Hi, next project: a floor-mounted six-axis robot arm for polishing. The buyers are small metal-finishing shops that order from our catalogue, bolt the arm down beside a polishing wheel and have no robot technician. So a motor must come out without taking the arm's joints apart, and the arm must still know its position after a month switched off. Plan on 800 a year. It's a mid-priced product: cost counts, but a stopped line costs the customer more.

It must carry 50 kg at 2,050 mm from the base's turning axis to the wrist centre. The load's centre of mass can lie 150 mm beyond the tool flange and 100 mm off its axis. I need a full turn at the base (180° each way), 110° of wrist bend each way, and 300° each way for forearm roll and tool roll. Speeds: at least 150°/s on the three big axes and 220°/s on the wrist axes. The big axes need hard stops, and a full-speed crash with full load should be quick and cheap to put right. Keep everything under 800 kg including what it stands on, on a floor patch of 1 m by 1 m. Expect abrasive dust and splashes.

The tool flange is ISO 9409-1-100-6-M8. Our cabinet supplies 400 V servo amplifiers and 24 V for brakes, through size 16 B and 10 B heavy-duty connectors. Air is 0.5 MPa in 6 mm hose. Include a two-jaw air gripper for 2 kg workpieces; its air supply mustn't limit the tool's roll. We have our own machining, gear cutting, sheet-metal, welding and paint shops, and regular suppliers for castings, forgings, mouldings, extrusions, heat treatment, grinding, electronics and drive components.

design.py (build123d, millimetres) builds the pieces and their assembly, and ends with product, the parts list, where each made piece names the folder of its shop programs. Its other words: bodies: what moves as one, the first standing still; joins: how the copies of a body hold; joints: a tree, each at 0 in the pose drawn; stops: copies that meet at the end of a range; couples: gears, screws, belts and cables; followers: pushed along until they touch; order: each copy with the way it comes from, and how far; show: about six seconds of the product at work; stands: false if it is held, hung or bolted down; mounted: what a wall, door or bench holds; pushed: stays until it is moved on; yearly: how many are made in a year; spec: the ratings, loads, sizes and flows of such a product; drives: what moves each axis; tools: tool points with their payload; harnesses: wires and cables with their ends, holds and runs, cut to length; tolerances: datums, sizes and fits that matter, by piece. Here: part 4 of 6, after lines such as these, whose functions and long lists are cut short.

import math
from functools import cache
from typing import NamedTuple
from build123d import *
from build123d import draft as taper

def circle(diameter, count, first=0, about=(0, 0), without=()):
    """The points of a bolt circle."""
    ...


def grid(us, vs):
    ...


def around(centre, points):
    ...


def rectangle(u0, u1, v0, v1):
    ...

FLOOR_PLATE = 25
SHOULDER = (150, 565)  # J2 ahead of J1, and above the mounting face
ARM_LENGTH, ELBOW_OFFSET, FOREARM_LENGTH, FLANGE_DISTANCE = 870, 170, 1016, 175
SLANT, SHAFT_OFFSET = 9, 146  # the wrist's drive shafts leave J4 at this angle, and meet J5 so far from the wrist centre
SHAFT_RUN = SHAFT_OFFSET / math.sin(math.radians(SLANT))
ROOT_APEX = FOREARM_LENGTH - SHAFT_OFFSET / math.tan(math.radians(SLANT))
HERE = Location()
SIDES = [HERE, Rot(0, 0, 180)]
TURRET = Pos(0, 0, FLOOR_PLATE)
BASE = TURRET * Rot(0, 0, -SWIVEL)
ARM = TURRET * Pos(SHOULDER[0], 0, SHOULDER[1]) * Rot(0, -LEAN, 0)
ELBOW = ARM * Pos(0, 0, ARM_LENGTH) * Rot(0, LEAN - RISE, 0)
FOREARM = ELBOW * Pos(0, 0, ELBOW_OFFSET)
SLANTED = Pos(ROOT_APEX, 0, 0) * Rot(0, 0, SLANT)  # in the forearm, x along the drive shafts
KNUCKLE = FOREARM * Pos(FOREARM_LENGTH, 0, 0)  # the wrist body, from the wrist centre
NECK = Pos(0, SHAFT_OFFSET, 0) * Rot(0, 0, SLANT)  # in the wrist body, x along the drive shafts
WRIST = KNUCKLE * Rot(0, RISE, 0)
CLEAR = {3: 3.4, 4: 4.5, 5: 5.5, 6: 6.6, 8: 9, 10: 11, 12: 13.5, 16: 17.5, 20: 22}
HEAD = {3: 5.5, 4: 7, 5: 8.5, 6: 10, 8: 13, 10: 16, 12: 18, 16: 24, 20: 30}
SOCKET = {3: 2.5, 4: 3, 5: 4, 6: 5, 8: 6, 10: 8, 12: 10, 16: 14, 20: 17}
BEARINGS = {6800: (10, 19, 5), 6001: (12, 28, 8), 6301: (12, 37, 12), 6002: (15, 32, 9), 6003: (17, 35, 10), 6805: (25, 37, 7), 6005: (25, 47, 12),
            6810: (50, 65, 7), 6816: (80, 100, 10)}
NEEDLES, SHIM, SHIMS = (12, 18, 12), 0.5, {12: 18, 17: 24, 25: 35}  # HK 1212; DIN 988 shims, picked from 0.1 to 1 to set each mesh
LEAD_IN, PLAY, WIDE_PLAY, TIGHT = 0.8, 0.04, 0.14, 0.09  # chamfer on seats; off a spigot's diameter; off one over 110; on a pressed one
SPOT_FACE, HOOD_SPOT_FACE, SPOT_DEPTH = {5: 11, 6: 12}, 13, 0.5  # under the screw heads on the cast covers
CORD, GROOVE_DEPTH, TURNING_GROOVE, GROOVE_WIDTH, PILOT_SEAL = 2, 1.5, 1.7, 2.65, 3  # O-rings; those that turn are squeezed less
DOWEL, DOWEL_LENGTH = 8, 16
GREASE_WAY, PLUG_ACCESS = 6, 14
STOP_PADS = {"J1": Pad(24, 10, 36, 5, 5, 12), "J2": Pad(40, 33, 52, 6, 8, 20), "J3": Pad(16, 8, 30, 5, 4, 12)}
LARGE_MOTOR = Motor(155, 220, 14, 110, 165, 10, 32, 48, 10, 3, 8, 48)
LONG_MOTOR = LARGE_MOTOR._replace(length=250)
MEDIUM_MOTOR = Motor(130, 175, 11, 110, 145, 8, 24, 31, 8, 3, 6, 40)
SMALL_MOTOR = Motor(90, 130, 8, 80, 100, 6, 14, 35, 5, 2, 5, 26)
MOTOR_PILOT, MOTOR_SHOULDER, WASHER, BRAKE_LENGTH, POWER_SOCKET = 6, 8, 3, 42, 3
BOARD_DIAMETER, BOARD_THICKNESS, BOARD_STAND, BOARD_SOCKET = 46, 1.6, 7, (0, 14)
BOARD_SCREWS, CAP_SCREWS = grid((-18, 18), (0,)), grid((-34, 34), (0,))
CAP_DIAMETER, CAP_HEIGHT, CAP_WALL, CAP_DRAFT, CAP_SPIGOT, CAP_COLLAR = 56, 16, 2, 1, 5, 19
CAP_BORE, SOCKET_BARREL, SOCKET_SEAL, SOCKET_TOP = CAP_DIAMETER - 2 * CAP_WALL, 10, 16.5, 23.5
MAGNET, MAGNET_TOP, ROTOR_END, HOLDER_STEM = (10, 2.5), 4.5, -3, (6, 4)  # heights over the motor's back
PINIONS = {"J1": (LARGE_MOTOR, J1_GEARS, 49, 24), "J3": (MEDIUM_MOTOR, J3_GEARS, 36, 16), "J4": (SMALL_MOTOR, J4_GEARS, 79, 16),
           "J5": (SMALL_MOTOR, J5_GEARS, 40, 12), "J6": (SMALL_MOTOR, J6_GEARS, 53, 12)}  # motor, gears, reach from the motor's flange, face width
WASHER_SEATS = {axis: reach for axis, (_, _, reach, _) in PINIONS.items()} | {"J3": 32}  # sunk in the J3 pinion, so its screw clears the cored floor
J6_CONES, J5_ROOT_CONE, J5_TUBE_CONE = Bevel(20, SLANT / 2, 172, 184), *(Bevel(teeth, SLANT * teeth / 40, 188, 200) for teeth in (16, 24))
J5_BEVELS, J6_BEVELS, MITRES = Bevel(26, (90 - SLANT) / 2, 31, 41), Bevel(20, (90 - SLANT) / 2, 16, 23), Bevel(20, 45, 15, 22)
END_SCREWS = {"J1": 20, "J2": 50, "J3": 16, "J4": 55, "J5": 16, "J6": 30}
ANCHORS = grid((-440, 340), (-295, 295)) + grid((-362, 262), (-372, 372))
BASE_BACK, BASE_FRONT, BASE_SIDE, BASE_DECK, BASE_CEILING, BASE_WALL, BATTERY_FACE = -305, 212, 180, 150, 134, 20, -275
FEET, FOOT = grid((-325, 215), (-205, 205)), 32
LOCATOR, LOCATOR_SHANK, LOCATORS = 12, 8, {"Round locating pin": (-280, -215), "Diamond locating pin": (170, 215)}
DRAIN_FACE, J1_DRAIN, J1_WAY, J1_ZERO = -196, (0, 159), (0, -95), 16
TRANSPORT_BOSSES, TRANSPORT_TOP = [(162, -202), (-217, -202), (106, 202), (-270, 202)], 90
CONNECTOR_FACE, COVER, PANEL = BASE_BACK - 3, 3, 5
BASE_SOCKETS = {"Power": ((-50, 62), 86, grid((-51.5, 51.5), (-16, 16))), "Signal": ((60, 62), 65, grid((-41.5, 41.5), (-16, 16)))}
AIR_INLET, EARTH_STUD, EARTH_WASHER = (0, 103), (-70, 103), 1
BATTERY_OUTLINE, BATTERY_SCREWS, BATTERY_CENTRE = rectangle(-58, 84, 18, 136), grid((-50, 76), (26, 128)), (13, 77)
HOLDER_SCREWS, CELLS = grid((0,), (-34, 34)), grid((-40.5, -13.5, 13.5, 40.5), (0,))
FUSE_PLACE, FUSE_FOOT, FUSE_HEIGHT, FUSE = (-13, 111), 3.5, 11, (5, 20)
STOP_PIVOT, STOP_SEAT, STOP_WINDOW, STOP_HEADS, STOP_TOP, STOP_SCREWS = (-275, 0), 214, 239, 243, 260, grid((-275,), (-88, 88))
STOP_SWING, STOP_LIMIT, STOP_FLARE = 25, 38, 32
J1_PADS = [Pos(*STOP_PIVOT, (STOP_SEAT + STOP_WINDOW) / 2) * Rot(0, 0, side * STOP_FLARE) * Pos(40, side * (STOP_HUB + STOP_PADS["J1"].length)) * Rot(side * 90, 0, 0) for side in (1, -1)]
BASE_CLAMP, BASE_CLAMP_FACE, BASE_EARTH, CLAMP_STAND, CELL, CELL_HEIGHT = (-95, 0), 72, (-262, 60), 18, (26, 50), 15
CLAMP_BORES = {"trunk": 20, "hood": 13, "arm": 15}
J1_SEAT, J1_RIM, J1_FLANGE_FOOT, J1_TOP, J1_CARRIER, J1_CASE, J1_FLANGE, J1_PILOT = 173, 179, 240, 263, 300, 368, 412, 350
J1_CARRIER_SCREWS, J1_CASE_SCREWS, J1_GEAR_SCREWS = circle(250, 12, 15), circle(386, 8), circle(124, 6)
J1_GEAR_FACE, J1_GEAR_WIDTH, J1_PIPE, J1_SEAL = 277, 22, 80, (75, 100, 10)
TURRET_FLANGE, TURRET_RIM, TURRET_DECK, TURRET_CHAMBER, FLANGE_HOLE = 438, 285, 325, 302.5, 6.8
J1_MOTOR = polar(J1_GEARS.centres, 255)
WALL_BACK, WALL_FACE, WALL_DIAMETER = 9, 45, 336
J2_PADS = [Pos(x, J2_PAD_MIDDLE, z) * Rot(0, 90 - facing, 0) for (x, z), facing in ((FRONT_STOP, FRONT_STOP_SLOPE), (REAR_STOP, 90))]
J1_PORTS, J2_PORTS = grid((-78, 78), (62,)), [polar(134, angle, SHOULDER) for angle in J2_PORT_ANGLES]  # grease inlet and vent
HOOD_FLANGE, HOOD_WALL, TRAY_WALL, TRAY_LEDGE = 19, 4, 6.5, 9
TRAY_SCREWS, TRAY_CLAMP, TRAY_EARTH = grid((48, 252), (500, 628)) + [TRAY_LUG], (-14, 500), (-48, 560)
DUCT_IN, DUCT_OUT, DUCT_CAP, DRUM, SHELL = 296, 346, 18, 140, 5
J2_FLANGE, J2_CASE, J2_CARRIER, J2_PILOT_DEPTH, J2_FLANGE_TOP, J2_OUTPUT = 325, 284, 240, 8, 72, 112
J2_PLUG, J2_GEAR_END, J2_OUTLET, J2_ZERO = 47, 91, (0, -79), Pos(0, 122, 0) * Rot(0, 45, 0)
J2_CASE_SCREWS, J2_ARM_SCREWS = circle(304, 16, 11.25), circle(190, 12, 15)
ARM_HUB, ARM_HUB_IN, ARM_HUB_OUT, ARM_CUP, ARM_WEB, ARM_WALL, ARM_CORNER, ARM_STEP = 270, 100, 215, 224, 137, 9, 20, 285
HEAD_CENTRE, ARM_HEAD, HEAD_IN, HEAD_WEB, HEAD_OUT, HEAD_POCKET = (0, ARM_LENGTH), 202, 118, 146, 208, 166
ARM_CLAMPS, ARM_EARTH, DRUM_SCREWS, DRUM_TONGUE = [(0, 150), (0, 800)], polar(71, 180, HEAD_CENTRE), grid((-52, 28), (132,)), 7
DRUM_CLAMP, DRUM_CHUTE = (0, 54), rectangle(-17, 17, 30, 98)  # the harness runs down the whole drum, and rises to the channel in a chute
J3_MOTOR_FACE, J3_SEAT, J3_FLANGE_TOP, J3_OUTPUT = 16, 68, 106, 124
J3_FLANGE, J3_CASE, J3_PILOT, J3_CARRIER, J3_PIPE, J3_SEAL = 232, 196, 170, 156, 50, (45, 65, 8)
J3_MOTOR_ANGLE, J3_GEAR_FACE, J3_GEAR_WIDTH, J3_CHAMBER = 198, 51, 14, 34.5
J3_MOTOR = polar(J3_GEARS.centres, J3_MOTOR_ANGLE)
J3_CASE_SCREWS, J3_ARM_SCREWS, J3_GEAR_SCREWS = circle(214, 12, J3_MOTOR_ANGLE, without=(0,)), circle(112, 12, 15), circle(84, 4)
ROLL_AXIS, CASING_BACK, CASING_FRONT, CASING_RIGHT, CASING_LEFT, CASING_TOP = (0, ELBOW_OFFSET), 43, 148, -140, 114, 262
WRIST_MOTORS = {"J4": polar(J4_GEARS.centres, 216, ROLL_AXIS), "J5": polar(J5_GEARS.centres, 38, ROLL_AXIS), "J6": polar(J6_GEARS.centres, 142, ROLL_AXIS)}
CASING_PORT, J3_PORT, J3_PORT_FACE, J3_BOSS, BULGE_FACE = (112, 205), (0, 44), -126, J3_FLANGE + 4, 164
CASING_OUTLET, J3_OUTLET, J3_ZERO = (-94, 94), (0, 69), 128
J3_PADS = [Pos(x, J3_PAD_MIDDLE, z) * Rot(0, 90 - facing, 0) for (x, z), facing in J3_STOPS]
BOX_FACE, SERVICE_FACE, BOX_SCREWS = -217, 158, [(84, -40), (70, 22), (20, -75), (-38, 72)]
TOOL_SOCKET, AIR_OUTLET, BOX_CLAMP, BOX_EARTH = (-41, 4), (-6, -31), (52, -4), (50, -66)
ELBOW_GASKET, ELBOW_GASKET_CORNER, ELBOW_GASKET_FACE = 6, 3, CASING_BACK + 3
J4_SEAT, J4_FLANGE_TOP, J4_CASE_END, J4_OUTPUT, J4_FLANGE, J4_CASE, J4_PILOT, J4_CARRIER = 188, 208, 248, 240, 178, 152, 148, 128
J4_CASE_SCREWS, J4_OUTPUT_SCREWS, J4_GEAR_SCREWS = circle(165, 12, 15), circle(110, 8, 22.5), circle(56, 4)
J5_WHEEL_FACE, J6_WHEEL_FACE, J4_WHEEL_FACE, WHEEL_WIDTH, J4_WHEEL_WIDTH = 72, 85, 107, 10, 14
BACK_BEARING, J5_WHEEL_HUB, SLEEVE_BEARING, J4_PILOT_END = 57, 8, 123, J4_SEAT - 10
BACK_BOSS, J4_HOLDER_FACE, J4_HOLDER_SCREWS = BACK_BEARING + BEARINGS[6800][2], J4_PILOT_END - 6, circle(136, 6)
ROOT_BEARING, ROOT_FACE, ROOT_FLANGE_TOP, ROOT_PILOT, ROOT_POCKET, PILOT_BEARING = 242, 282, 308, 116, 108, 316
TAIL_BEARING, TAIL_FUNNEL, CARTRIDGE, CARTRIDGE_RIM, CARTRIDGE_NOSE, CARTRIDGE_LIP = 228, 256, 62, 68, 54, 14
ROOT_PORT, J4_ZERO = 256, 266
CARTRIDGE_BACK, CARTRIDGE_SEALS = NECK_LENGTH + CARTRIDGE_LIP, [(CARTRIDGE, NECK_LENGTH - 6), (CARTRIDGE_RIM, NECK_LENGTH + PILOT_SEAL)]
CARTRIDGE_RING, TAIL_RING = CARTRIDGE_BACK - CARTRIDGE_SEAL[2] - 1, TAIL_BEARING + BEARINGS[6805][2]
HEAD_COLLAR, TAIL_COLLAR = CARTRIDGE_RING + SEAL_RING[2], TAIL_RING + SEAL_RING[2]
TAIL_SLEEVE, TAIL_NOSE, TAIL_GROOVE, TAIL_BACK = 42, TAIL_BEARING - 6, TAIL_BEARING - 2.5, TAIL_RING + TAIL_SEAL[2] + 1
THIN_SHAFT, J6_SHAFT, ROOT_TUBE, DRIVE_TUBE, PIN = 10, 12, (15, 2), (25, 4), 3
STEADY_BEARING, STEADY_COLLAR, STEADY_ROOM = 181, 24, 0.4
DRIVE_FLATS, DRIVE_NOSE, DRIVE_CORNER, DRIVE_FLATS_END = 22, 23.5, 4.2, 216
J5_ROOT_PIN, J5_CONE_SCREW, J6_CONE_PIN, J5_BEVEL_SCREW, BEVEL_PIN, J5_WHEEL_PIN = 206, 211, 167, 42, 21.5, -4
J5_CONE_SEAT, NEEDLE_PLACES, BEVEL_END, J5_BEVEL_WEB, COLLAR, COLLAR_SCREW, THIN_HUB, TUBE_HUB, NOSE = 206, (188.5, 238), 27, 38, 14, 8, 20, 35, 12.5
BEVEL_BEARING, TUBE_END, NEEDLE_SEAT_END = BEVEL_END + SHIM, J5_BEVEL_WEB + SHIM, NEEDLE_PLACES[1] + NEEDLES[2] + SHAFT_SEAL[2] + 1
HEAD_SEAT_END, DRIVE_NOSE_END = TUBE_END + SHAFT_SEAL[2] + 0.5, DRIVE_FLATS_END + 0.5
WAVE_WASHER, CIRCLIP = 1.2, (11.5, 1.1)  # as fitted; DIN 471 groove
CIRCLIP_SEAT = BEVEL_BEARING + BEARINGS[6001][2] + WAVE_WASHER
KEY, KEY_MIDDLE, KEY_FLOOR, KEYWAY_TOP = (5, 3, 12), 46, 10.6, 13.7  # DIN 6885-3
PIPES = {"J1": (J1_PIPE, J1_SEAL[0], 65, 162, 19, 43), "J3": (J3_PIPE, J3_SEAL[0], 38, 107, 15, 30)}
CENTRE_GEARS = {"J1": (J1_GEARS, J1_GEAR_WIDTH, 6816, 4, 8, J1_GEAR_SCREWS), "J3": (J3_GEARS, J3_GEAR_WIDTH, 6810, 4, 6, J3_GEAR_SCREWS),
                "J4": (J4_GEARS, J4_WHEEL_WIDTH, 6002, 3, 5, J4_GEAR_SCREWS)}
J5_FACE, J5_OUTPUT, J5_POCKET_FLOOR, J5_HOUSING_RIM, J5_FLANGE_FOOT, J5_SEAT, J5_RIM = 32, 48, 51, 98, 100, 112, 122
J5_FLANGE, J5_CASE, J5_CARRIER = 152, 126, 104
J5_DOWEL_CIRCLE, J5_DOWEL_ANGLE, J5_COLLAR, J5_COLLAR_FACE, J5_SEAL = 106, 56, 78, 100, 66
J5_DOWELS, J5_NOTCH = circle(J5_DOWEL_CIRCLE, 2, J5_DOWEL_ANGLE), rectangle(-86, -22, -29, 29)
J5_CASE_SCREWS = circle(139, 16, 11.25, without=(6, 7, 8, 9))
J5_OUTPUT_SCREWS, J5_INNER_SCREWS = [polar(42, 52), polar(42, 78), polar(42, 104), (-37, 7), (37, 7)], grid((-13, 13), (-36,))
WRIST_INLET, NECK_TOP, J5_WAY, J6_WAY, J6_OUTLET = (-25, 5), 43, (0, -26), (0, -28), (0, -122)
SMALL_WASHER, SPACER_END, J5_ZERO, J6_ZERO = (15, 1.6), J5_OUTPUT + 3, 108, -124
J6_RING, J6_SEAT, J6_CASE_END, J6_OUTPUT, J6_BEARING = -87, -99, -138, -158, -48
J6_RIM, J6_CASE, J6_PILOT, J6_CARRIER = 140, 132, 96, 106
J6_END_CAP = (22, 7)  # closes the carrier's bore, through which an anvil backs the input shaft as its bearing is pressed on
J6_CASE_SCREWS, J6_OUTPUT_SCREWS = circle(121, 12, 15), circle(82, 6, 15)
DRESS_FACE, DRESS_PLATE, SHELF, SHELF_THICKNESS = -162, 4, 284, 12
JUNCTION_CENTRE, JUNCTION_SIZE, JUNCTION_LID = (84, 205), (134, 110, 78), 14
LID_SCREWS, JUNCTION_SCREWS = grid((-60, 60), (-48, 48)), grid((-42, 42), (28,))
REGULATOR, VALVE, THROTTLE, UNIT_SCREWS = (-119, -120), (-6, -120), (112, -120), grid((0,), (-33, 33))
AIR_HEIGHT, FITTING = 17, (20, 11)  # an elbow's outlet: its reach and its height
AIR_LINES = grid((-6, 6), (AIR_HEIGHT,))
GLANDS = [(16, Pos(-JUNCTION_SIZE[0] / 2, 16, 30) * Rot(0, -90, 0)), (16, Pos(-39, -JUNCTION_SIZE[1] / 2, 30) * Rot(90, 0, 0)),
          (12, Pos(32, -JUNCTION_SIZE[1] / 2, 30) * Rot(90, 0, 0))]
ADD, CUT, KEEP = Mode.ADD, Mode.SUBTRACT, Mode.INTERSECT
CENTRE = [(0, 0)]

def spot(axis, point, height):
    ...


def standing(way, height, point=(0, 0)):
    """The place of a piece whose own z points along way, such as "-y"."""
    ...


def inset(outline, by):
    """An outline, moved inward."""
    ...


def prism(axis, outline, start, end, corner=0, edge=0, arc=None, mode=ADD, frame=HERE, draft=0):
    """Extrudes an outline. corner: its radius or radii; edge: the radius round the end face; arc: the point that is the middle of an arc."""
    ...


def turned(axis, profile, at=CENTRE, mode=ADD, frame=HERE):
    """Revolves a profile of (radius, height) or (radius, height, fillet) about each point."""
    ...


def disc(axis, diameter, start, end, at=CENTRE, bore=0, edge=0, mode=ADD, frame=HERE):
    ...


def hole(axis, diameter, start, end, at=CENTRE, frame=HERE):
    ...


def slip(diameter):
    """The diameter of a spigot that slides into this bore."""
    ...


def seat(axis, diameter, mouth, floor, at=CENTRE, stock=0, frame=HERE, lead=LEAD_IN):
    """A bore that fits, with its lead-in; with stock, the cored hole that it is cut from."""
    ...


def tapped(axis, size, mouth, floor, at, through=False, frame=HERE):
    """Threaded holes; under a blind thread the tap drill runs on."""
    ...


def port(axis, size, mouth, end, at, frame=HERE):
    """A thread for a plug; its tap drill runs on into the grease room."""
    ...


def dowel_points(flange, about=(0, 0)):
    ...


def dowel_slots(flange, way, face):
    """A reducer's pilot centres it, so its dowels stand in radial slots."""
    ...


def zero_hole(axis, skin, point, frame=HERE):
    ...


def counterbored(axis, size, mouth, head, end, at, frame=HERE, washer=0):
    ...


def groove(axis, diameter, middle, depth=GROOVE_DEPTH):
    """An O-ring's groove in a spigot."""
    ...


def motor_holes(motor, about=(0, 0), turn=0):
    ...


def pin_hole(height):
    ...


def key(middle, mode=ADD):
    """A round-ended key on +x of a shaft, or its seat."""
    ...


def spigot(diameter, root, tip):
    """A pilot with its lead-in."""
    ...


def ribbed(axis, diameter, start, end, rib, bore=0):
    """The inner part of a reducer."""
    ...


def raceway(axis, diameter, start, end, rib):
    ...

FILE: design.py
def make_j5_reducer():
    main, inner = (114, 62, 80), (34, 64, 78)
    with BuildPart() as case:
        disc("y", J5_CASE, J5_OUTPUT + 5, J5_SEAT)
        disc("y", J5_FLANGE, J5_SEAT, J5_FLANGE_FOOT, edge=1)
        raceway("y", J5_CARRIER, J5_OUTPUT, 88, main)
        turned("y", [(0, 87), (13.5, 87), (13.5, 91), (22, 91), (22, J5_RIM), (0, J5_RIM)], mode=CUT)
        hole("y", J5_COLLAR + 4, J5_COLLAR_FACE - 0.1, J5_RIM)
        hole("y", GREASE_WAY, 87, J5_RIM, [J5_WAY])
        disc("y", J5_SEAL + 2 * GROOVE_WIDTH, J5_COLLAR_FACE, J5_COLLAR_FACE - GROOVE_DEPTH, bore=J5_SEAL, mode=CUT)
        hole("x", CARTRIDGE + 11, -120, -29, frame=NECK)
        prism("y", inset(J5_NOTCH, -1.5), J5_SEAT, J5_SEAT - 5.5, mode=CUT)
        hole("y", 6 + PLAY, J5_SEAT, J5_SEAT - 8, J5_DOWELS[:1])
        prism("y", around((-J5_DOWEL_CIRCLE / 2, 0), rectangle(-4, 4, -3 - PLAY, 3 + PLAY)), J5_SEAT, J5_SEAT - 8, corner=2, mode=CUT, frame=Rot(0, -J5_DOWEL_ANGLE, 0))
        tapped("y", 5, J5_SEAT, J5_FLANGE_FOOT, J5_CASE_SCREWS, through=True)
        tapped("x", 6, 80, 0, [(0, J5_BEVEL_SCREW)], through=True, frame=KNUCKLE.inverse() * J5_INPUT)  # a port for the hex key, in line with the bevel gear's screw
        zero_hole("z", J5_FLANGE / 2, (0, J5_ZERO))
    with BuildPart() as carrier:
        ribbed("y", J5_CARRIER, J5_OUTPUT, 87, main, 16)
        raceway("y", DRIVE_TUBE[0] + PLAY, J5_OUTPUT + 7, 87, inner)
        seat("y", BEARINGS[6301][1], J5_OUTPUT, SPACER_END)
        dowel_slots("J5 carrier", "+y", J5_OUTPUT)
        hole("y", GREASE_WAY, J5_OUTPUT, 87, [J5_WAY])
        tapped("y", 8, J5_OUTPUT, J5_OUTPUT + 16, J5_OUTPUT_SCREWS + J5_INNER_SCREWS, through=True)
    with BuildPart() as sleeve:
        disc("z", DRIVE_TUBE[0], TUBE_END, SHAFT_OFFSET - J5_OUTPUT - 8, bore=17)
        disc("z", inner[0] - PLAY, SHAFT_OFFSET - inner[1] - PLAY, SHAFT_OFFSET - inner[2] + PLAY, bore=17)
        key(KEY_MIDDLE)
    return case.part, carrier.part, sleeve.part


def make_j6_reducer():
    main, inner = (112, -132, -112), (28, -130, -115)
    with BuildPart() as case:
        disc("z", J6_CASE, J6_SEAT, J6_CASE_END)
        disc("z", slip(J6_PILOT), J6_SEAT, J6_SEAT + 6)
        groove("z", J6_PILOT, J6_SEAT + PILOT_SEAL)
        raceway("z", J6_CARRIER, J6_OUTPUT, J6_SEAT - 3, main)
        hole("z", 22, J6_OUTPUT, 0)
        hole("z", CLEAR[5], J6_CASE_END, J6_SEAT, J6_CASE_SCREWS)
        dowel_slots("J6 case", "-z", J6_SEAT)
        zero_hole("x", -J6_CASE / 2, (0, J6_ZERO))
        hole("z", GREASE_WAY, J6_SEAT + 6, J6_SEAT - 3, [J6_WAY])
        port("y", 6, J6_CASE / 2, 50, [J6_OUTLET])
    with BuildPart() as carrier:
        ribbed("z", J6_CARRIER, J6_OUTPUT, J6_SEAT - 4, main)
        raceway("z", 20, J6_CASE_END, J6_SEAT, inner)
        seat("z", J6_END_CAP[0], J6_OUTPUT, J6_CASE_END)
        tapped("z", 8, J6_OUTPUT, J6_OUTPUT + 15, J6_OUTPUT_SCREWS, through=True)
        dowel_slots("J6 carrier", "+z", J6_OUTPUT)
    with BuildPart() as shaft:
        ribbed("z", 20, J6_CASE_END + 1, J6_BEARING - BEARINGS[6003][2], inner)
        disc("z", BEARINGS[6003][0], J6_SEAT, -BEVEL_END)
        disc("z", J6_SHAFT, -BEVEL_END, -13)
        pin_hole(-BEVEL_PIN)
    return case.part, carrier.part, shaft.part


@cache
def make_bearing(number):
    bore, outside, width = BEARINGS[number]
    track = bore + 0.32 * (outside - bore)
    with BuildPart() as inner:
        disc("z", track, 0, width, bore=bore)
        disc("z", outside, width / 4, 3 * width / 4, bore=track - 1.5, mode=CUT)
    with BuildPart() as outer:
        disc("z", outside, 0, width, bore=outside - 0.2 * (outside - bore))
        disc("z", outside, 0.3, width - 0.3, bore=track + 0.25)
        disc("z", outside, width / 4 + PLAY, 3 * width / 4 - PLAY, bore=track - 1.25)
    return inner.part, outer.part


def hexagon(across, start, end, mode=ADD):
    prism("z", circle(across / math.cos(math.radians(30)), 6), start, end, mode=mode)


@cache
def make_cap_screw(size, length):
    head = HEAD[size] / 2
    with BuildPart() as screw:
        turned("z", [(0, -length), (size / 2, -length), (size / 2, 0), (head, 0), (head, 0.9 * size), (head - 0.1 * size, size), (0, size)])
        hexagon(SOCKET[size], size, 0.45 * size, CUT)
    return screw.part


def make_countersunk_screw():
    with BuildPart() as screw:
        turned("z", [(0, -12), (1.5, -12), (1.5, -1.86), (3.36, 0), (0, 0)])
        hexagon(2, 0, -1.3, CUT)
    return screw.part


@cache
def make_set_screw(size, length):
    with BuildPart() as screw:
        disc("z", size, 0, -length)
        hexagon(size / 2, 0, -0.4 * min(size, length), CUT)
    return screw.part


def make_foot_bolt():
    with BuildPart() as bolt:
        hexagon(30, 0, 12.5)
        disc("z", 20, 0, -55)
    return bolt.part


def make_nut(size, across, height):
    with BuildPart() as nut:
        hexagon(across, 0, height)
        hole("z", size, 0, height)
    return nut.part


@cache
def make_round(diameter, length, bore=0):
    """A pin, stud, cell, magnet, plug or washer."""
    with BuildPart() as part:
        disc("z", diameter, 0, length, bore=bore)
    return part.part


def make_key():
    with BuildPart() as part:
        key(KEY_MIDDLE)
    return part.part


def make_circlip(bore):
    radius = bore / 2
    with BuildPart() as clip:
        disc("z", bore + 4.2, 0, 1, bore=bore)
        prism("z", rectangle(radius + 0.25, radius + 3, -3.8, 3.8), 0, 1, corner=1)
        prism("z", rectangle(0, bore, -0.5, 0.5), 0, 1, mode=CUT)
        hole("z", 1.7, 0, 1, grid((radius + 1.5,), (-2.1, 2.1)))
    return clip.part


def make_locating_pin(diamond=False):
    with BuildPart() as pin:
        spigot(LOCATOR, 0, 12)
        if diamond:
            prism("z", [(4.5, 0), (0, 8), (-4.5, 0), (0, -8)], 0, 12, mode=KEEP)
        disc("z", LOCATOR_SHANK + 0.02, 0, -18)
    return pin.part


def make_end_washer(motor):
    return make_round(motor.shaft + 6, WASHER, CLEAR[motor.end_screw])


@cache
def make_o_ring(bore):
    with BuildPart() as ring:
        Torus((bore + CORD) / 2, CORD / 2)
    return ring.part


def make_lip_seal(shaft, outside, width):
    lip, rim, wall = shaft / 2 - 0.2, outside / 2, min(2, width / 4)
    with BuildPart() as seal:
        turned("z", [(lip + wall / 2, 0), (rim, 0), (rim, width), (rim - wall, width), (rim - wall, wall), (lip + 1.5 * wall, wall), (lip + wall, width - wall), (lip, width - wall)])
    return seal.part


def make_cable_clamp(bore):
    with BuildPart() as clamp:
        hexagon(10, 0, CLAMP_STAND - 1)
        disc("z", 6, 0, -9)
        disc("x", bore + 7, -8, 8, [(0, CLAMP_STAND + bore / 2)], bore)
    return clamp.part


def make_base_socket(kind):
    _, length, screws = BASE_SOCKETS[kind]
    end, insert = screws[-1][0] + 5, length / 2 - 0.5
    with BuildPart() as socket:
        prism("z", rectangle(-end, end, -21.7, 21.7), 0, 4, corner=4)
        prism("z", rectangle(10 - end, end - 10, -21.7, 21.7), 4, 29, corner=4)
        prism("z", rectangle(-insert, insert, -17, 17), 0, -14, corner=3)
        prism("z", rectangle(-insert, insert, -18, 18), 29, 15, corner=2, mode=CUT)
        hole("z", CLEAR[4], 0, 4, screws)
    return socket.part


def make_bulkhead(outside, bore):
    """A panel socket or an air union, with an M12 neck."""
    with BuildPart() as union:
        hexagon(17, 0, 5)
        disc("z", outside, 5, 16)
        disc("z", 12, 0, -14)
        hole("z", bore, 16, -14 if bore < 6 else 7)
    return union.part


def make_battery_holder():
    with BuildPart() as holder:
        prism("z", rectangle(-56, 56, -28, 28), 0, 20, corner=2)
        prism("z", rectangle(-8, 8, -40, 40), 0, 3, corner=3)
        hole("y", CELL[0], -CELL[1] / 2, CELL[1] / 2, [(u, CELL_HEIGHT) for u, _ in CELLS])
        hole("z", CLEAR[4], 0, 3, HOLDER_SCREWS)
    return holder.part


def make_fuse_holder():
    with BuildPart() as holder:
        prism("z", rectangle(-13, 13, -4.5, 4.5), 0, FUSE_FOOT)
        for side in SIDES:
            prism("z", rectangle(5, 12, -3.5, 3.5), FUSE_FOOT, FUSE_HEIGHT + 1.2, frame=side)
        hole("x", FUSE[0], -FUSE[1] / 2, FUSE[1] / 2, [(0, FUSE_HEIGHT)])
        hole("z", CLEAR[3], 0, FUSE_FOOT)
    return holder.part


def make_elbow_fitting():
    with BuildPart() as fitting:
        disc("z", 5, 0, -3.2)
        hexagon(8, 0, 4)
        disc("z", 10.4, 4, FITTING[1] + 6, edge=2)
        disc("x", 10, 0, FITTING[0], [(0, FITTING[1])])
        hole("z", 2.5, -4, FITTING[1])
        hole("x", 4, -2, FITTING[0], [(0, FITTING[1])])
    return fitting.part


def make_blanking_plug():
    with BuildPart() as plug:
        disc("z", 5, 0, -3)
        disc("z", 9, 0, 3.5, edge=0.6)
        hexagon(2.5, 3.5, 1, CUT)
    return plug.part


def unit_foot():
    prism("z", rectangle(-9, 9, -39, 39), 0, 4, corner=3)
    hole("z", CLEAR[5], 0, 4, UNIT_SCREWS)


def make_regulator():
    """It lies on the shelf with its knob to the rear and its gauge on top."""
    with BuildPart() as regulator:
        unit_foot()
        prism("z", rectangle(-24, 22, -20, 20), 0, 56, corner=5, edge=4)
        disc("z", 14, 56, 64)
        disc("z", 42, 64, 88, edge=3)
        disc("y", 18, -20, -28, [(0, AIR_HEIGHT + 16)])
        disc("x", 12, 22, 32, [(0, AIR_HEIGHT)])
        hole("y", 4, -28, 2, [(0, AIR_HEIGHT + 16)])
        hole("x", 4, -2, 32, [(0, AIR_HEIGHT)])
        hole("z", 8, AIR_HEIGHT - 4, AIR_HEIGHT + 20)
    with BuildPart() as knob:
        disc("x", 34, -24, -64, [(0, 28)], edge=4)
    return regulator.part, knob.part


def make_valve():
    with BuildPart() as valve:
        unit_foot()
        prism("z", rectangle(-30, 50, -18, 18), 0, 26, corner=2, edge=1)
        prism("z", rectangle(14, 46, 18, 62), 0, 24, corner=2)
        disc("x", 11, 50, 60, AIR_LINES)
        disc("x", 11, -30, -40, AIR_LINES[1:])
        hole("x", 4, -40, 60, AIR_LINES[1:])
        hole("x", 4, 20, 60, AIR_LINES[:1])
        hole("z", 5, AIR_HEIGHT - 3, 26, [(22, AIR_LINES[0][0])])
    return valve.part


def make_throttle():
    with BuildPart() as throttle:
        unit_foot()
        prism("z", rectangle(-7, 7, -18, 18), 0, 32, corner=2)
        disc("x", 11, -20, 24, AIR_LINES)
        hole("x", 4, -20, 24, AIR_LINES)
    return throttle.part


def make_junction_box():
    (width, height, depth), rim = JUNCTION_SIZE, JUNCTION_SIZE[2] - JUNCTION_LID
    outline = rectangle(-width / 2, width / 2, -height / 2, height / 2)
    with BuildPart() as box:
        prism("z", outline, 0, rim, corner=6)
        prism("z", inset(outline, 4), 4, rim, corner=3, mode=CUT)
        disc("z", 12, 2, rim, LID_SCREWS)
        prism("z", rectangle(-20, 30, 4, 22), 2, 36)  # terminal strip
        tapped("z", 4, rim, rim - 12, LID_SCREWS, through=True)
        hole("z", CLEAR[4], 0, 4, JUNCTION_SCREWS)
        for size, place in GLANDS:
            hole("z", size, 0, -4, frame=place)
    with BuildPart() as lid:
        prism("z", outline, rim, depth - 2, corner=6, edge=2)
        prism("z", rectangle(14 - width / 2, width / 2 - 14, 2 - height / 2, height / 2 - 2), rim, depth, edge=1.5)
        prism("z", inset(outline, 15), rim, depth - 4, mode=CUT)
        counterbored("z", 4, depth, rim + 7, rim, LID_SCREWS)
    return box.part, lid.part


@cache
def make_gland(size):
    with BuildPart() as gland:
        hexagon(size + 3, 0, 3.5)
        disc("z", size, 0, -8)
        disc("z", size - 0.8, 3.5, 5.5)
        disc("z", (size + 3) * 1.12, 5.5, 13 + 0.75 * size, edge=3)
        hole("z", size / 2, -8, 26)
    return gland.part


# ================================================================ where the turning parts stand
FLIP = Rot(180, 0, 0)


def up(height):
    return Pos(0, 0, height)


def meshed(place, teeth, mate, mate_teeth):
    """Turns a gear about its own axis until its teeth lie between those of its mate."""
    def bearing(gear, other):
        there = (gear.inverse() * other * up(1)).position
        return math.degrees(math.atan2(there.Y, there.X))

    sense = -1 if place.z_axis.direction.dot(mate.z_axis.direction) < -0.5 else 1
    return place * Rot(0, 0, math.remainder(bearing(place, mate) + (180 + sense * bearing(mate, place) * mate_teeth) / teeth, 360 / teeth))


WALL, HEAD_FRAME = TURRET * Pos(SHOULDER[0], 0, SHOULDER[1]), ARM * up(ARM_LENGTH)
ROOT_SHAFTS = FOREARM * standing("+x", ROOT_APEX)
LONG_SHAFTS = FOREARM * SLANTED * standing("+x", 0) * Rot(0, 0, 180 / J6_CONES.teeth)
J5_ROOT = meshed(ROOT_SHAFTS, J5_ROOT_CONE.teeth, LONG_SHAFTS, J5_TUBE_CONE.teeth)
WHEELS = {"J1": TURRET * up(J1_GEAR_FACE), "J3": ELBOW * standing("-y", J3_GEAR_FACE), "J4": FOREARM * standing("-x", J4_WHEEL_FACE + J4_WHEEL_WIDTH),
          "J5": J5_ROOT * up(J5_WHEEL_FACE - ROOT_APEX), "J6": FOREARM * standing("+x", J6_WHEEL_FACE)}
MOTORS = {"J1": ("Large", "turret", TURRET * standing("-z", TURRET_DECK, J1_MOTOR) * Rot(0, 0, 180)),
          "J2": ("Long", "turret", WALL * standing("+y", WALL_BACK) * Rot(0, 0, 90)),
          "J3": ("Medium", "elbow", ELBOW * standing("+y", J3_MOTOR_FACE, J3_MOTOR) * Rot(0, 0, 90 - J3_MOTOR_ANGLE)),
          **{axis: ("Small", "elbow", ELBOW * standing("+x", CASING_BACK, WRIST_MOTORS[axis]) * Rot(0, 0, turn)) for axis, turn in (("J4", 270), ("J5", 180), ("J6", 180))}}
MOTOR_SIZES = {"Long": LONG_MOTOR, "Large": LARGE_MOTOR, "Medium": MEDIUM_MOTOR, "Small": SMALL_MOTOR}
ROTORS = {axis: meshed(MOTORS[axis][2], gears.pinion, WHEELS[axis], gears.wheel) for axis, (_, gears, _, _) in PINIONS.items()} | {"J2": WALL * standing("+y", WALL_BACK)}
SHAFT_HEADS, ACROSS = LONG_SHAFTS * up(SHAFT_RUN) * FLIP, KNUCKLE * standing("-y", SHAFT_OFFSET)
J5_INPUT = meshed(ACROSS * Rot(0, 0, -90), J5_BEVELS.teeth, SHAFT_HEADS, J5_BEVELS.teeth)
CROSS_SHAFT = meshed(ACROSS, J6_BEVELS.teeth, SHAFT_HEADS, J6_BEVELS.teeth)
CROSS_MITRE = CROSS_SHAFT * up(SHAFT_OFFSET) * FLIP
J6_INPUT = meshed(WRIST * FLIP, MITRES.teeth, CROSS_MITRE, MITRES.teeth)
STOP_LEVER = BASE * Pos(*STOP_PIVOT, STOP_SEAT + 0.2) * Rot(0, 0, -STOP_SWING)
CONNECTORS, BATTERY_DOOR = BASE * standing("+x", CONNECTOR_FACE - PANEL), BASE * standing("-y", BATTERY_FACE)
BATTERY, FUSE_HOLDER = BATTERY_DOOR * Pos(*BATTERY_CENTRE) * FLIP, BATTERY_DOOR * Pos(*FUSE_PLACE) * FLIP
SERVICE, DRESS = ELBOW * standing("+x", SERVICE_FACE), ELBOW * standing("-y", DRESS_FACE)
JUNCTION, SHELF_TOP = DRESS * Pos(*JUNCTION_CENTRE, DRESS_PLATE), ELBOW * up(SHELF + SHELF_THICKNESS)

# ================================================================ order of assembly
# Not listed: thread locker on every screw but the earth screws and those on plastics, sealant on the plugs and under the wiring covers, and the grease in each gear room
# Dowels (m6), spring pins and lip seals are drawn at their nominal size, without the oversize that holds them
COPIES, JOINS, FIXINGS = {}, [], {}  # each copy's body and place; the joins; the clamps and earth screws of the harness
EARTH_WASHERS = {5: "Earth washer", 6: "Earth washer M6"}


def way(frame, direction):
    return list((frame * standing(direction, 0)).z_axis.direction)


def put(name, body, places, direction="+z", travel=60, **joins):
    """A step of the order. The copies come from this direction, taken in the frame of the first; joins: their kind, and the copy joined to."""
    places, known = places if isinstance(places, list) else [places], sum(copy.rsplit("-", 1)[0] == name for copy in COPIES)
    names = [f"{name}-{known + k + 1}" for k in range(len(places))]
    COPIES.update({copy: (body, place) for copy, place in zip(names, places)})
    JOINS.extend([copy, other, kind] for copy in names for kind, other in joins.items())
    return {"put": names, "from": way(places[0], direction), "travel": travel}


def unit(*parts):
    return {**parts[0], "put": [copy for part in parts for copy in part["put"]]}


def group(name, frame, direction, travel, *steps):
    """What is built on the bench first."""
    return [{"group": name, "steps": [{"put": steps[0]["put"]}, *steps[1:]]}, {"put": ["@" + name], "from": way(frame, direction), "travel": travel}]


def pattern(frame, direction, height, points):
    return [frame * standing(direction, height, point) for point in points]


def screws(size, length, body, frame, direction, height, points=CENTRE):
    return put(f"Screw M{size}x{length}", body, pattern(frame, direction, height, points), travel=length + 5)


def tucked_screws(length, frame, direction, height, points):
    """M8 screws beside the forearm's tube: each is laid in from the side, and then driven."""
    along = Vector(way(frame, direction)) * (length + 1)
    return [{"put": screws(8, length, "forearm", frame, direction, height, [point])["put"],
             "path": [list(along), list(((frame * Pos(spot("x", point, 0))).position - frame.position) * 2)]} for point in points]

def bearing(number, place, direction, shaft_body, shaft, seat_body, housing):
    """A ring with no shaft or housing named has a sliding seat."""
    return unit(*[put(f"Bearing {number} {ring} ring", body, place, direction, **({"press": seat} if seat else {}))
                  for ring, body, seat in (("inner", shaft_body, shaft), ("outer", seat_body, housing))])


def shim(bore, body, place, direction="+z", travel=30):
    return put(f"Shim {bore}", body, place, direction, travel)


def dowels(flange, body, frame, direction, face, host):
    """Half of each stands out from the face, in this direction."""
    return put("Dowel", body, [place * up(-DOWEL_LENGTH / 2) for place in pattern(frame, direction, face, dowel_points(flange))], travel=15, press=host)


def stop_pads(axis, body, frame, seats):
    pad = STOP_PADS[axis]
    return [step for place in seats for step in (put(f"{axis} stop pad", body, frame * place, travel=20),
                                                 screws(pad.screw, pad.screw_length, body, frame * place, "+z", pad.floor) | {"travel": pad.length + pad.screw_length})]


def o_ring(seat_diameter, body, place, direction="+z", **joins):
    return put(f"O-ring {seat_diameter - 2 * GROOVE_DEPTH:g}", body, place, direction, 30, **joins)


def spring_pin(body, place, gear):
    return put("Spring pin", body, place * standing("+x", -THIN_HUB / 2), travel=25, press=gear)


def lip_seal(name, body, place, direction, host):
    """Its back lies at the place, and its lip toward the gears."""
    return put(name, body, place * FLIP, direction, press=host)


def hub_screw(body, place, tip=DRIVE_TUBE[0] / 2):
    return put("Hub screw", body, place * standing("+x", tip + 5), travel=10)


def motor_steps(axis):
    size, body, place = MOTORS[axis]
    motor, rotor, turning = MOTOR_SIZES[size], ROTORS[axis], f"{axis} rotor"
    back, end = place * up(-motor.length) * Rot(0, 180, 0), rotor * up(-motor.length) * FLIP
    whole = unit(put(f"{size} stator", body, place), put(f"{size} brake", body, place), put(f"{size} rotor", turning, rotor))
    holder, board = put("Magnet holder", turning, end, glue=whole["put"][2]), put("Encoder board", body, back * up(BOARD_STAND))
    steps = [whole, o_ring(motor.pilot, body, place * up(MOTOR_PILOT / 2)), o_ring(CAP_BORE, body, back * up(CAP_SPIGOT / 2)),
             holder, put("Encoder magnet", turning, end * up(MAGNET_TOP - MAGNET[1]), glue=holder["put"][0]),
             *group(f"{axis} encoder", back, "+z", 30, board,
                    put("Encoder socket", body, back * Pos(*BOARD_SOCKET), solder=board["put"][0]), o_ring(SOCKET_BARREL, body, back * Pos(*BOARD_SOCKET, SOCKET_SEAL))),
             screws(3, 8, body, back, "+z", BOARD_STAND + BOARD_THICKNESS, BOARD_SCREWS),
             put("Encoder cap", body, back), screws(3, 8, body, back, "+z", CAP_WALL + 0.5, CAP_SCREWS)]
    if axis in PINIONS:
        steps += [put(f"{axis} pinion", turning, rotor), put(f"{size} end washer", turning, rotor * up(WASHER_SEATS[axis])),
                  screws(motor.end_screw, END_SCREWS[axis], turning, rotor, "+z", WASHER_SEATS[axis] + WASHER)]
    return group(f"{axis} motor", place, "-z", 300, *steps)


def reducer(axis, case, carrier, drive, direction="+z"):
    """Body and place of each of its three parts."""
    return unit(*[put(f"{axis} reducer {name}", body, place, direction, 150) for name, (body, place) in (("case", case), ("carrier", carrier), ("input", drive))])


def centre_gear_steps(axis, length, shaft_body, shaft):
    _, width, number, nose, screw, points = CENTRE_GEARS[axis]
    place, body = WHEELS[axis], f"{axis} input"
    return [*group(f"{axis} centre gear", place, "+z", 60, put(f"{axis} centre gear", body, place),
                   bearing(number, place * up(nose), "-z", shaft_body, shaft, body, f"{axis} centre gear-1")),
            screws(screw, length, body, place, "+z", width - screw - 0.5, points)]


def pipe_steps(axis, body, place, host):
    return group(f"{axis} pipe", place, "+z", 60, put(f"{axis} pipe", body, place, press=host),
                 put(f"{axis} pipe liner", body, place, "-z", PIPES[axis][3] + 10, snap=f"{axis} pipe-1"))


def bonded(size, length, body, places):
    """A cover's screws. The first one earths it, through a serrated washer on a spot that is masked from the paint."""
    return [put(EARTH_WASHERS[size], body, places[0], travel=length + 5),
            put(f"Screw M{size}x{length}", body, [places[0] * up(EARTH_WASHER), *places[1:]], travel=length + 5)]


def cover_screws(size, length, body, frame, direction, height, points):
    return bonded(size, length, body, pattern(frame, direction, height, points))


def earth_screw(name, length, body, place):
    """Takes a ring terminal, on a spot that is masked from the paint."""
    steps = bonded(5, length, body, [place])
    FIXINGS[name] = steps[1]["put"][0]
    return steps


def cable_clamp(name, bundle, body, place):
    step = put(f"Cable clamp {CLAMP_BORES[bundle]}", body, place)
    FIXINGS[name] = step["put"][0]
    return step


BASE_STEPS = [
    {"put": put("Floor plate", "base", BASE)["put"]},
    put("Anchor stud", "base", pattern(BASE, "+z", -FLOOR_PLATE, ANCHORS)),
    put("Washer M20", "base", pattern(BASE, "+z", 0, ANCHORS)),
    put("Anchor nut", "base", pattern(BASE, "+z", WASHER, ANCHORS)),
    *[put(name, "base", BASE * Pos(*point) * Rot(0, 0, 44), press="Floor plate-1") for name, point in LOCATORS.items()],
    *group("base", BASE, "+z", 100,
           put("Base", "base", BASE),
           dowels("J1 carrier", "base", BASE, "+z", J1_SEAT, "Base-1"),
           put("Grease plug", "base", BASE * standing("-y", DRAIN_FACE, J1_DRAIN)),
           cable_clamp("base", "trunk", "base", BASE * standing("-z", BASE_CLAMP_FACE, BASE_CLAMP)),
           *earth_screw("base earth", 8, "base", BASE * standing("-z", BASE_CEILING, BASE_EARTH))),
    put("Washer M20", "base", pattern(BASE, "+z", FOOT, FEET)),
    put("Foot bolt", "base", pattern(BASE, "+z", FOOT + WASHER, FEET), travel=70),
    screws(16, 25, "base", BASE, "+z", TRANSPORT_TOP, TRANSPORT_BOSSES),
    put("J1 lip seal", "base", BASE * up(J1_SEAT - J1_SEAL[2] - 1), press="Base-1"),
    *group("J1 reducer", BASE, "+z", 150,
           reducer("J1", ("turret", TURRET), ("base", BASE), ("J1 input", TURRET)),
           o_ring(J1_CARRIER, "base", BASE * up(J1_SEAT + PILOT_SEAL), "-z")),
    screws(12, 90, "base", BASE, "+z", J1_FLANGE_FOOT, J1_CARRIER_SCREWS),
    o_ring(J1_PILOT, "turret", TURRET * up(J1_TOP + PILOT_SEAL)),
    *centre_gear_steps("J1", 25, "turret", None),
]
TURRET_STEPS = [
    *group("turret", TURRET, "+z", 200,
           put("Turret", "turret", TURRET),
           dowels("J1 case", "turret", TURRET, "-z", J1_TOP, "Turret-1"),
           dowels("J2 case", "turret", WALL, "+y", WALL_FACE, "Turret-1"),
           *pipe_steps("J1", "turret", TURRET * standing("-z", TURRET_DECK - 3), "Turret-1")),
    screws(12, 35, "turret", TURRET, "+z", TURRET_RIM - 8, J1_CASE_SCREWS),
    put("Grease plug", "turret", pattern(TURRET, "+z", TURRET_DECK - 3, J1_PORTS)),
    *group("stop lever", STOP_LEVER, "-x", 80,
           put("Stop lever", "stop lever", STOP_LEVER),
           put("Stop bush", "stop lever", STOP_LEVER * up(2), press="Stop lever-1")),
    *group("stop bridge", BASE, "-x", 100,
           put("Stop bridge", "base", BASE),
           *stop_pads("J1", "base", BASE, J1_PADS)),
    put("Stop pin", "base", BASE * Pos(*STOP_PIVOT, STOP_SEAT - 24), travel=80, press="Base-1"),
    screws(16, 55, "base", BASE, "+z", STOP_HEADS, STOP_SCREWS),
    *stop_pads("J2", "turret", TURRET, J2_PADS),
    *group("J2 reducer", WALL, "+y", 100,
           reducer("J2", ("turret", WALL), ("arm", ARM), ("J2 rotor", WALL)),
           o_ring(J2_CASE, "turret", WALL * standing("-y", WALL_FACE - PILOT_SEAL))),
    screws(12, 45, "turret", WALL, "+y", J2_FLANGE_TOP, J2_CASE_SCREWS),
    put("Grease plug", "turret", pattern(TURRET, "-y", WALL_BACK, J2_PORTS)),
    *motor_steps("J1"),
    screws(10, 25, "turret", MOTORS["J1"][2], "-z", -LARGE_MOTOR.flange, motor_holes(LARGE_MOTOR)),
    *group("hood tray", TURRET, "+z", 450,
           put("Hood tray", "turret", TURRET),
           cable_clamp("hood", "hood", "turret", TURRET * standing("-y", WALL_BACK - 12, TRAY_CLAMP) * Rot(0, 0, 90)),
           *earth_screw("tray earth", 12, "turret", TURRET * standing("-y", WALL_BACK - 12 + SPOT_DEPTH, TRAY_EARTH))),
    *cover_screws(6, 16, "turret", TURRET, "-y", WALL_BACK - TRAY_WALL + SPOT_DEPTH, TRAY_SCREWS),
    *motor_steps("J2"),
    screws(10, 25, "turret", MOTORS["J2"][2], "-z", -LARGE_MOTOR.flange, motor_holes(LARGE_MOTOR)),
    screws(8, END_SCREWS["J2"], "J2 rotor", WALL, "+y", J2_GEAR_END),
    put("J2 end cap", "arm", ARM * standing("+y", J2_OUTPUT - 7), press="J2 reducer carrier-1"),
    put("Grease plug", "arm", ARM * standing("+y", J2_OUTPUT, J2_OUTLET)),
    *group("lower arm", ARM, "+y", 150,
           put("Lower arm", "arm", ARM),
           dowels("J2 carrier", "arm", ARM, "-y", J2_OUTPUT, "Lower arm-1"),
           dowels("J3 carrier", "arm", HEAD_FRAME, "-y", J3_OUTPUT, "Lower arm-1")),
    screws(12, 45, "arm", ARM, "+y", ARM_WEB, J2_ARM_SCREWS),
]
ROOT_STEPS = group(
    "J4 reducer", FOREARM, "+x", 200,
    reducer("J4", ("elbow", FOREARM), ("forearm", FOREARM), ("J4 input", FOREARM)),
    o_ring(J4_PILOT, "elbow", FOREARM * standing("-x", J4_SEAT - PILOT_SEAL)),
    put("J4 bearing holder", "elbow", FOREARM * standing("+x", 0), "-z", 80),
    screws(4, 12, "elbow", FOREARM, "-x", J4_HOLDER_FACE, J4_HOLDER_SCREWS),
    bearing(6816, FOREARM * standing("+x", SLEEVE_BEARING), "-z", "J4 input", "J4 reducer input-1", "elbow", None),
    *centre_gear_steps("J4", 16, "J6 root", "J6 root tube-1"),
    *group("root housing", FOREARM, "+x", 60,
           put("Root housing", "forearm", FOREARM * standing("+x", 0)),  # flange sealant closes both its faces, and is not drawn
           dowels("J4 carrier", "forearm", FOREARM, "-x", J4_OUTPUT, "Root housing-1"),
           dowels("forearm", "forearm", FOREARM, "+x", ROOT_FACE, "Root housing-1"),
           *[put("Port plug", "forearm", FOREARM * side * Pos(ROOT_PORT, 0, J4_CASE / 2 - 0.5)) for side in (HERE, FLIP)]),
    screws(8, 40, "forearm", FOREARM, "+x", J4_OUTPUT + 26, J4_OUTPUT_SCREWS),
    bearing(6002, FOREARM * standing("+x", ROOT_BEARING), "+z", "J6 root", "J6 root tube-1", "forearm", "Root housing-1"),
    *group("J6 root tube", ROOT_SHAFTS, "+z", 220,
           put("J6 root tube", "J6 root", ROOT_SHAFTS),
           put("J6 root cone gear", "J6 root", ROOT_SHAFTS, press="J6 root tube-1"),
           bearing(6800, ROOT_SHAFTS * up(STEADY_BEARING), "+z", "J5 root", "J5 root shaft-1", "J6 root", "J6 root cone gear-1")),
    put("J6 wheel", "J6 root", WHEELS["J6"], "-z", press="J6 root tube-1"),
    bearing(6800, WHEELS["J6"], "-z", "J5 root", "J5 root shaft-1", "J6 root", "J6 wheel-1"),
    *group("J5 root shaft", J5_ROOT, "+z", 240,
           put("J5 root shaft", "J5 root", J5_ROOT),
           put("J5 root cone gear", "J5 root", J5_ROOT),
           spring_pin("J5 root", J5_ROOT * up(J5_ROOT_PIN), "J5 root cone gear-1"),
           bearing(6800, FOREARM * standing("+x", PILOT_BEARING), "+z", "J5 root", "J5 root shaft-1", "forearm", None)),
    put("J5 wheel", "J5 root", WHEELS["J5"], "-z"),
    spring_pin("J5 root", WHEELS["J5"] * up(J5_WHEEL_PIN), "J5 wheel-1"),
    bearing(6800, FOREARM * standing("+x", BACK_BEARING), "-z", "J5 root", "J5 root shaft-1", "elbow", None))
ELBOW_STEPS = [
    *group("elbow casing", ELBOW, "-y", 100,
           put("Elbow casing", "elbow", ELBOW),
           *pipe_steps("J3", "elbow", ELBOW * standing("+y", J3_MOTOR_FACE + 3), "Elbow casing-1"),
           dowels("J3 case", "elbow", ELBOW, "+y", J3_SEAT, "Elbow casing-1"),
           dowels("J4 case", "elbow", FOREARM, "+x", J4_SEAT, "Elbow casing-1"),
           *stop_pads("J3", "elbow", ELBOW, J3_PADS),
           put("Grease plug", "elbow", ELBOW * standing("+x", BULGE_FACE, CASING_OUTLET)),
           put("Grease plug", "elbow", ELBOW * standing("+y", CASING_LEFT + 2, CASING_PORT)),
           put("Grease plug", "elbow", ELBOW * standing("-z", J3_PORT_FACE, J3_PORT)),
           *group("J3 reducer", ELBOW, "+y", 120,
                  reducer("J3", ("elbow", ELBOW), ("arm", HEAD_FRAME), ("J3 input", ELBOW)),
                  put("J3 lip seal", "arm", HEAD_FRAME * standing("-y", J3_OUTPUT), "-z", press="J3 reducer carrier-1"),
                  put("Grease plug", "arm", HEAD_FRAME * standing("+y", J3_OUTPUT, J3_OUTLET)),
                  o_ring(J3_PILOT, "elbow", ELBOW * standing("-y", J3_SEAT - PILOT_SEAL)),
                  *centre_gear_steps("J3", 16, "elbow", None)),
           screws(8, 55, "elbow", ELBOW, "+y", J3_FLANGE_TOP, J3_CASE_SCREWS)),
    screws(10, 40, "arm", HEAD_FRAME, "+y", HEAD_WEB, J3_ARM_SCREWS),
    *[cable_clamp(name, "arm", "arm", ARM * standing("+y", *place) * Rot(0, 0, -90))
      for name, *place in zip(("drum", "hub", "head"), (ARM_WEB, ARM_HUB_OUT, HEAD_WEB), [DRUM_CLAMP, *ARM_CLAMPS])],
    *earth_screw("arm earth", 6, "arm", ARM * standing("+y", HEAD_WEB, ARM_EARTH)),
    *ROOT_STEPS,
    screws(6, 35, "elbow", FOREARM, "+x", J4_FLANGE_TOP, J4_CASE_SCREWS),
    put("Elbow gasket", "elbow", ELBOW * standing("+x", ELBOW_GASKET_FACE - ELBOW_GASKET), "-z", 20, glue="Elbow casing-1"),
    put("Elbow box", "elbow", ELBOW, "-y", 350),
    *cover_screws(6, 12, "elbow", ELBOW, "-y", J3_MOTOR_FACE - SHELL, BOX_SCREWS),
    *motor_steps("J3"),
    screws(8, 20, "elbow", MOTORS["J3"][2], "-z", -MEDIUM_MOTOR.flange, motor_holes(MEDIUM_MOTOR)),
    cable_clamp("elbow", "arm", "elbow", ELBOW * standing("-y", J3_MOTOR_FACE - 14, BOX_CLAMP) * Rot(0, 0, 135)),
    *earth_screw("box earth", 12, "elbow", ELBOW * standing("-y", J3_MOTOR_FACE - 14, BOX_EARTH)),
    *[step for axis in WRIST_MOTORS for step in (*motor_steps(axis), screws(6, 16, "elbow", MOTORS[axis][2], "-z", -SMALL_MOTOR.flange, motor_holes(SMALL_MOTOR)))],
]
SHAFT_STEPS = group(
    "drive shafts", SHAFT_HEADS, "+z", 200,
    put("J5 drive tube", "J5 tube", LONG_SHAFTS),
    lip_seal("Shaft seal", "J5 tube", SHAFT_HEADS * up(HEAD_SEAT_END), "+z", "J5 drive tube-1"),
    lip_seal("Shaft seal", "J5 tube", LONG_SHAFTS * up(NEEDLE_SEAT_END), "+z", "J5 drive tube-1"),
    put("Needle bearing", "J5 tube", LONG_SHAFTS * up(NEEDLE_PLACES[1]), "-z", press="J5 drive tube-1"),
    put("Key", "J5 tube", SHAFT_HEADS, "+x", 10),
    *group("J6 drive shaft", LONG_SHAFTS, "+z", 780,
           put("J6 drive shaft", "J6 shaft", LONG_SHAFTS),
           put("Circlip", "J6 shaft", SHAFT_HEADS * up(CIRCLIP_SEAT + CIRCLIP[1] - 1), "-z", 30, snap="J6 drive shaft-1"),
           put("Wave washer", "J6 shaft", SHAFT_HEADS * up(CIRCLIP_SEAT - WAVE_WASHER), "-z", 30),
           *group("J5 driving bevel", SHAFT_HEADS, "-z", 50,
                  put("J5 bevel gear", "J5 tube", SHAFT_HEADS),
                  bearing(6001, SHAFT_HEADS * up(BEVEL_BEARING), "-z", "J6 shaft", "J6 drive shaft-1", "J5 tube", "J5 bevel gear-1")),
           shim(12, "J6 shaft", SHAFT_HEADS * up(BEVEL_END), "-z"),
           put("J6 bevel gear", "J6 shaft", SHAFT_HEADS, "-z"),
           spring_pin("J6 shaft", SHAFT_HEADS * up(BEVEL_PIN), "J6 bevel gear-1")),
    hub_screw("J5 tube", SHAFT_HEADS * up(J5_BEVEL_SCREW), KEY_FLOOR + KEY[1]),
    shim(25, "J5 tube", SHAFT_HEADS * up(CARTRIDGE_NOSE - SHIM), travel=730),
    *group("cartridge", SHAFT_HEADS, "+z", 730,
           put("Bearing cartridge", "forearm", SHAFT_HEADS),
           *[{**o_ring(diameter, "forearm", SHAFT_HEADS * up(height), side), "travel": 130} for (diameter, height), side in zip(CARTRIDGE_SEALS, ("-z", "+z"))],
           bearing(6005, SHAFT_HEADS * up(CARTRIDGE_NOSE), "-z", "J5 tube", "J5 drive tube-1", "forearm", "Bearing cartridge-1"),
           bearing(6005, SHAFT_HEADS * up(CARTRIDGE_RING - BEARINGS[6005][2]), "+z", "J5 tube", "J5 drive tube-1", "forearm", "Bearing cartridge-1")),
    put("Seal ring", "J5 tube", SHAFT_HEADS * up(CARTRIDGE_RING), travel=600, press="J5 drive tube-1"),
    lip_seal("Cartridge seal", "forearm", SHAFT_HEADS * up(CARTRIDGE_BACK), "-z", "Bearing cartridge-1") | {"travel": 600},
    put("Tube collar", "J5 tube", SHAFT_HEADS * up(HEAD_COLLAR), travel=600),
    hub_screw("J5 tube", SHAFT_HEADS * up(HEAD_COLLAR + COLLAR_SCREW)),
    put("Tube collar", "J5 tube", LONG_SHAFTS * up(TAIL_COLLAR), "-z", 120),
    put("Seal ring", "J5 tube", LONG_SHAFTS * up(TAIL_RING), "-z", 100, press="J5 drive tube-1"),
    *group("tail sleeve", LONG_SHAFTS, "-z", 90,
           put("Tail sleeve", "forearm", LONG_SHAFTS),
           o_ring(TAIL_SLEEVE, "forearm", LONG_SHAFTS * up(TAIL_GROOVE), "-z"),
           bearing(6805, LONG_SHAFTS * up(TAIL_BEARING), "+z", "J5 tube", "J5 drive tube-1", "forearm", "Tail sleeve-1"),
           lip_seal("Tail seal", "forearm", LONG_SHAFTS * up(TAIL_BACK), "-z", "Tail sleeve-1")),
    *group("J5 tube cone", LONG_SHAFTS, "-z", 80,
           put("J5 tube cone gear", "J5 tube", LONG_SHAFTS),
           put("Needle bearing", "J5 tube", LONG_SHAFTS * up(NEEDLE_PLACES[0]), "-z", press="J5 tube cone gear-1")),
    hub_screw("J5 tube", LONG_SHAFTS * up(J5_CONE_SCREW), DRIVE_FLATS / 2),
    hub_screw("J5 tube", LONG_SHAFTS * up(TAIL_COLLAR + COLLAR_SCREW)),
    put("J6 shaft cone gear", "J6 shaft", LONG_SHAFTS, "-z"),
    spring_pin("J6 shaft", LONG_SHAFTS * up(J6_CONE_PIN), "J6 shaft cone gear-1"))
J5_STEPS = group(
    "J5 reducer", KNUCKLE, "-y", 60,
    reducer("J5", ("forearm", KNUCKLE), ("wrist", WRIST), ("J5 input", J5_INPUT)),
    shim(17, "J5 input", J5_INPUT * up(J5_BEVEL_WEB), "-z"),
    *group("J5 driven bevel", J5_INPUT, "-z", 40,
           put("J5 bevel gear", "J5 input", J5_INPUT),
           bearing(6001, J5_INPUT * up(BEVEL_BEARING), "-z", "J6 cross", "J6 cross shaft-1", "J5 input", "J5 bevel gear-2")),
    put(f"O-ring {J5_SEAL}", "forearm", KNUCKLE * standing("+y", J5_COLLAR_FACE - GROOVE_DEPTH + CORD / 2)),
    hub_screw("J5 input", J5_INPUT * up(J5_BEVEL_SCREW), KEY_FLOOR + KEY[1]),
    put("Port plug", "forearm", J5_INPUT * up(J5_BEVEL_SCREW) * standing("+x", J5_FLANGE / 2 - 0.5)),
    *group("J6 cross shaft", CROSS_SHAFT, "-z", 130,
           put("J6 cross shaft", "J6 cross", CROSS_SHAFT),
           shim(12, "J6 cross", CROSS_SHAFT * up(BEVEL_END), "-z"),
           put("J6 bevel gear", "J6 cross", CROSS_SHAFT, "-z"),
           spring_pin("J6 cross", CROSS_SHAFT * up(BEVEL_PIN), "J6 bevel gear-2")),
    put("Bearing spacer", "wrist", WRIST * standing("+y", 0), "-z"),
    bearing(6301, WRIST * standing("+y", BEVEL_BEARING), "-z", "J6 cross", "J6 cross shaft-1", "wrist", None),
    shim(12, "J6 cross", CROSS_MITRE * up(BEVEL_END), "-z"),
    put("Mitre gear", "J6 cross", CROSS_MITRE, "-z"),
    spring_pin("J6 cross", CROSS_MITRE * up(BEVEL_PIN), "Mitre gear-1"))
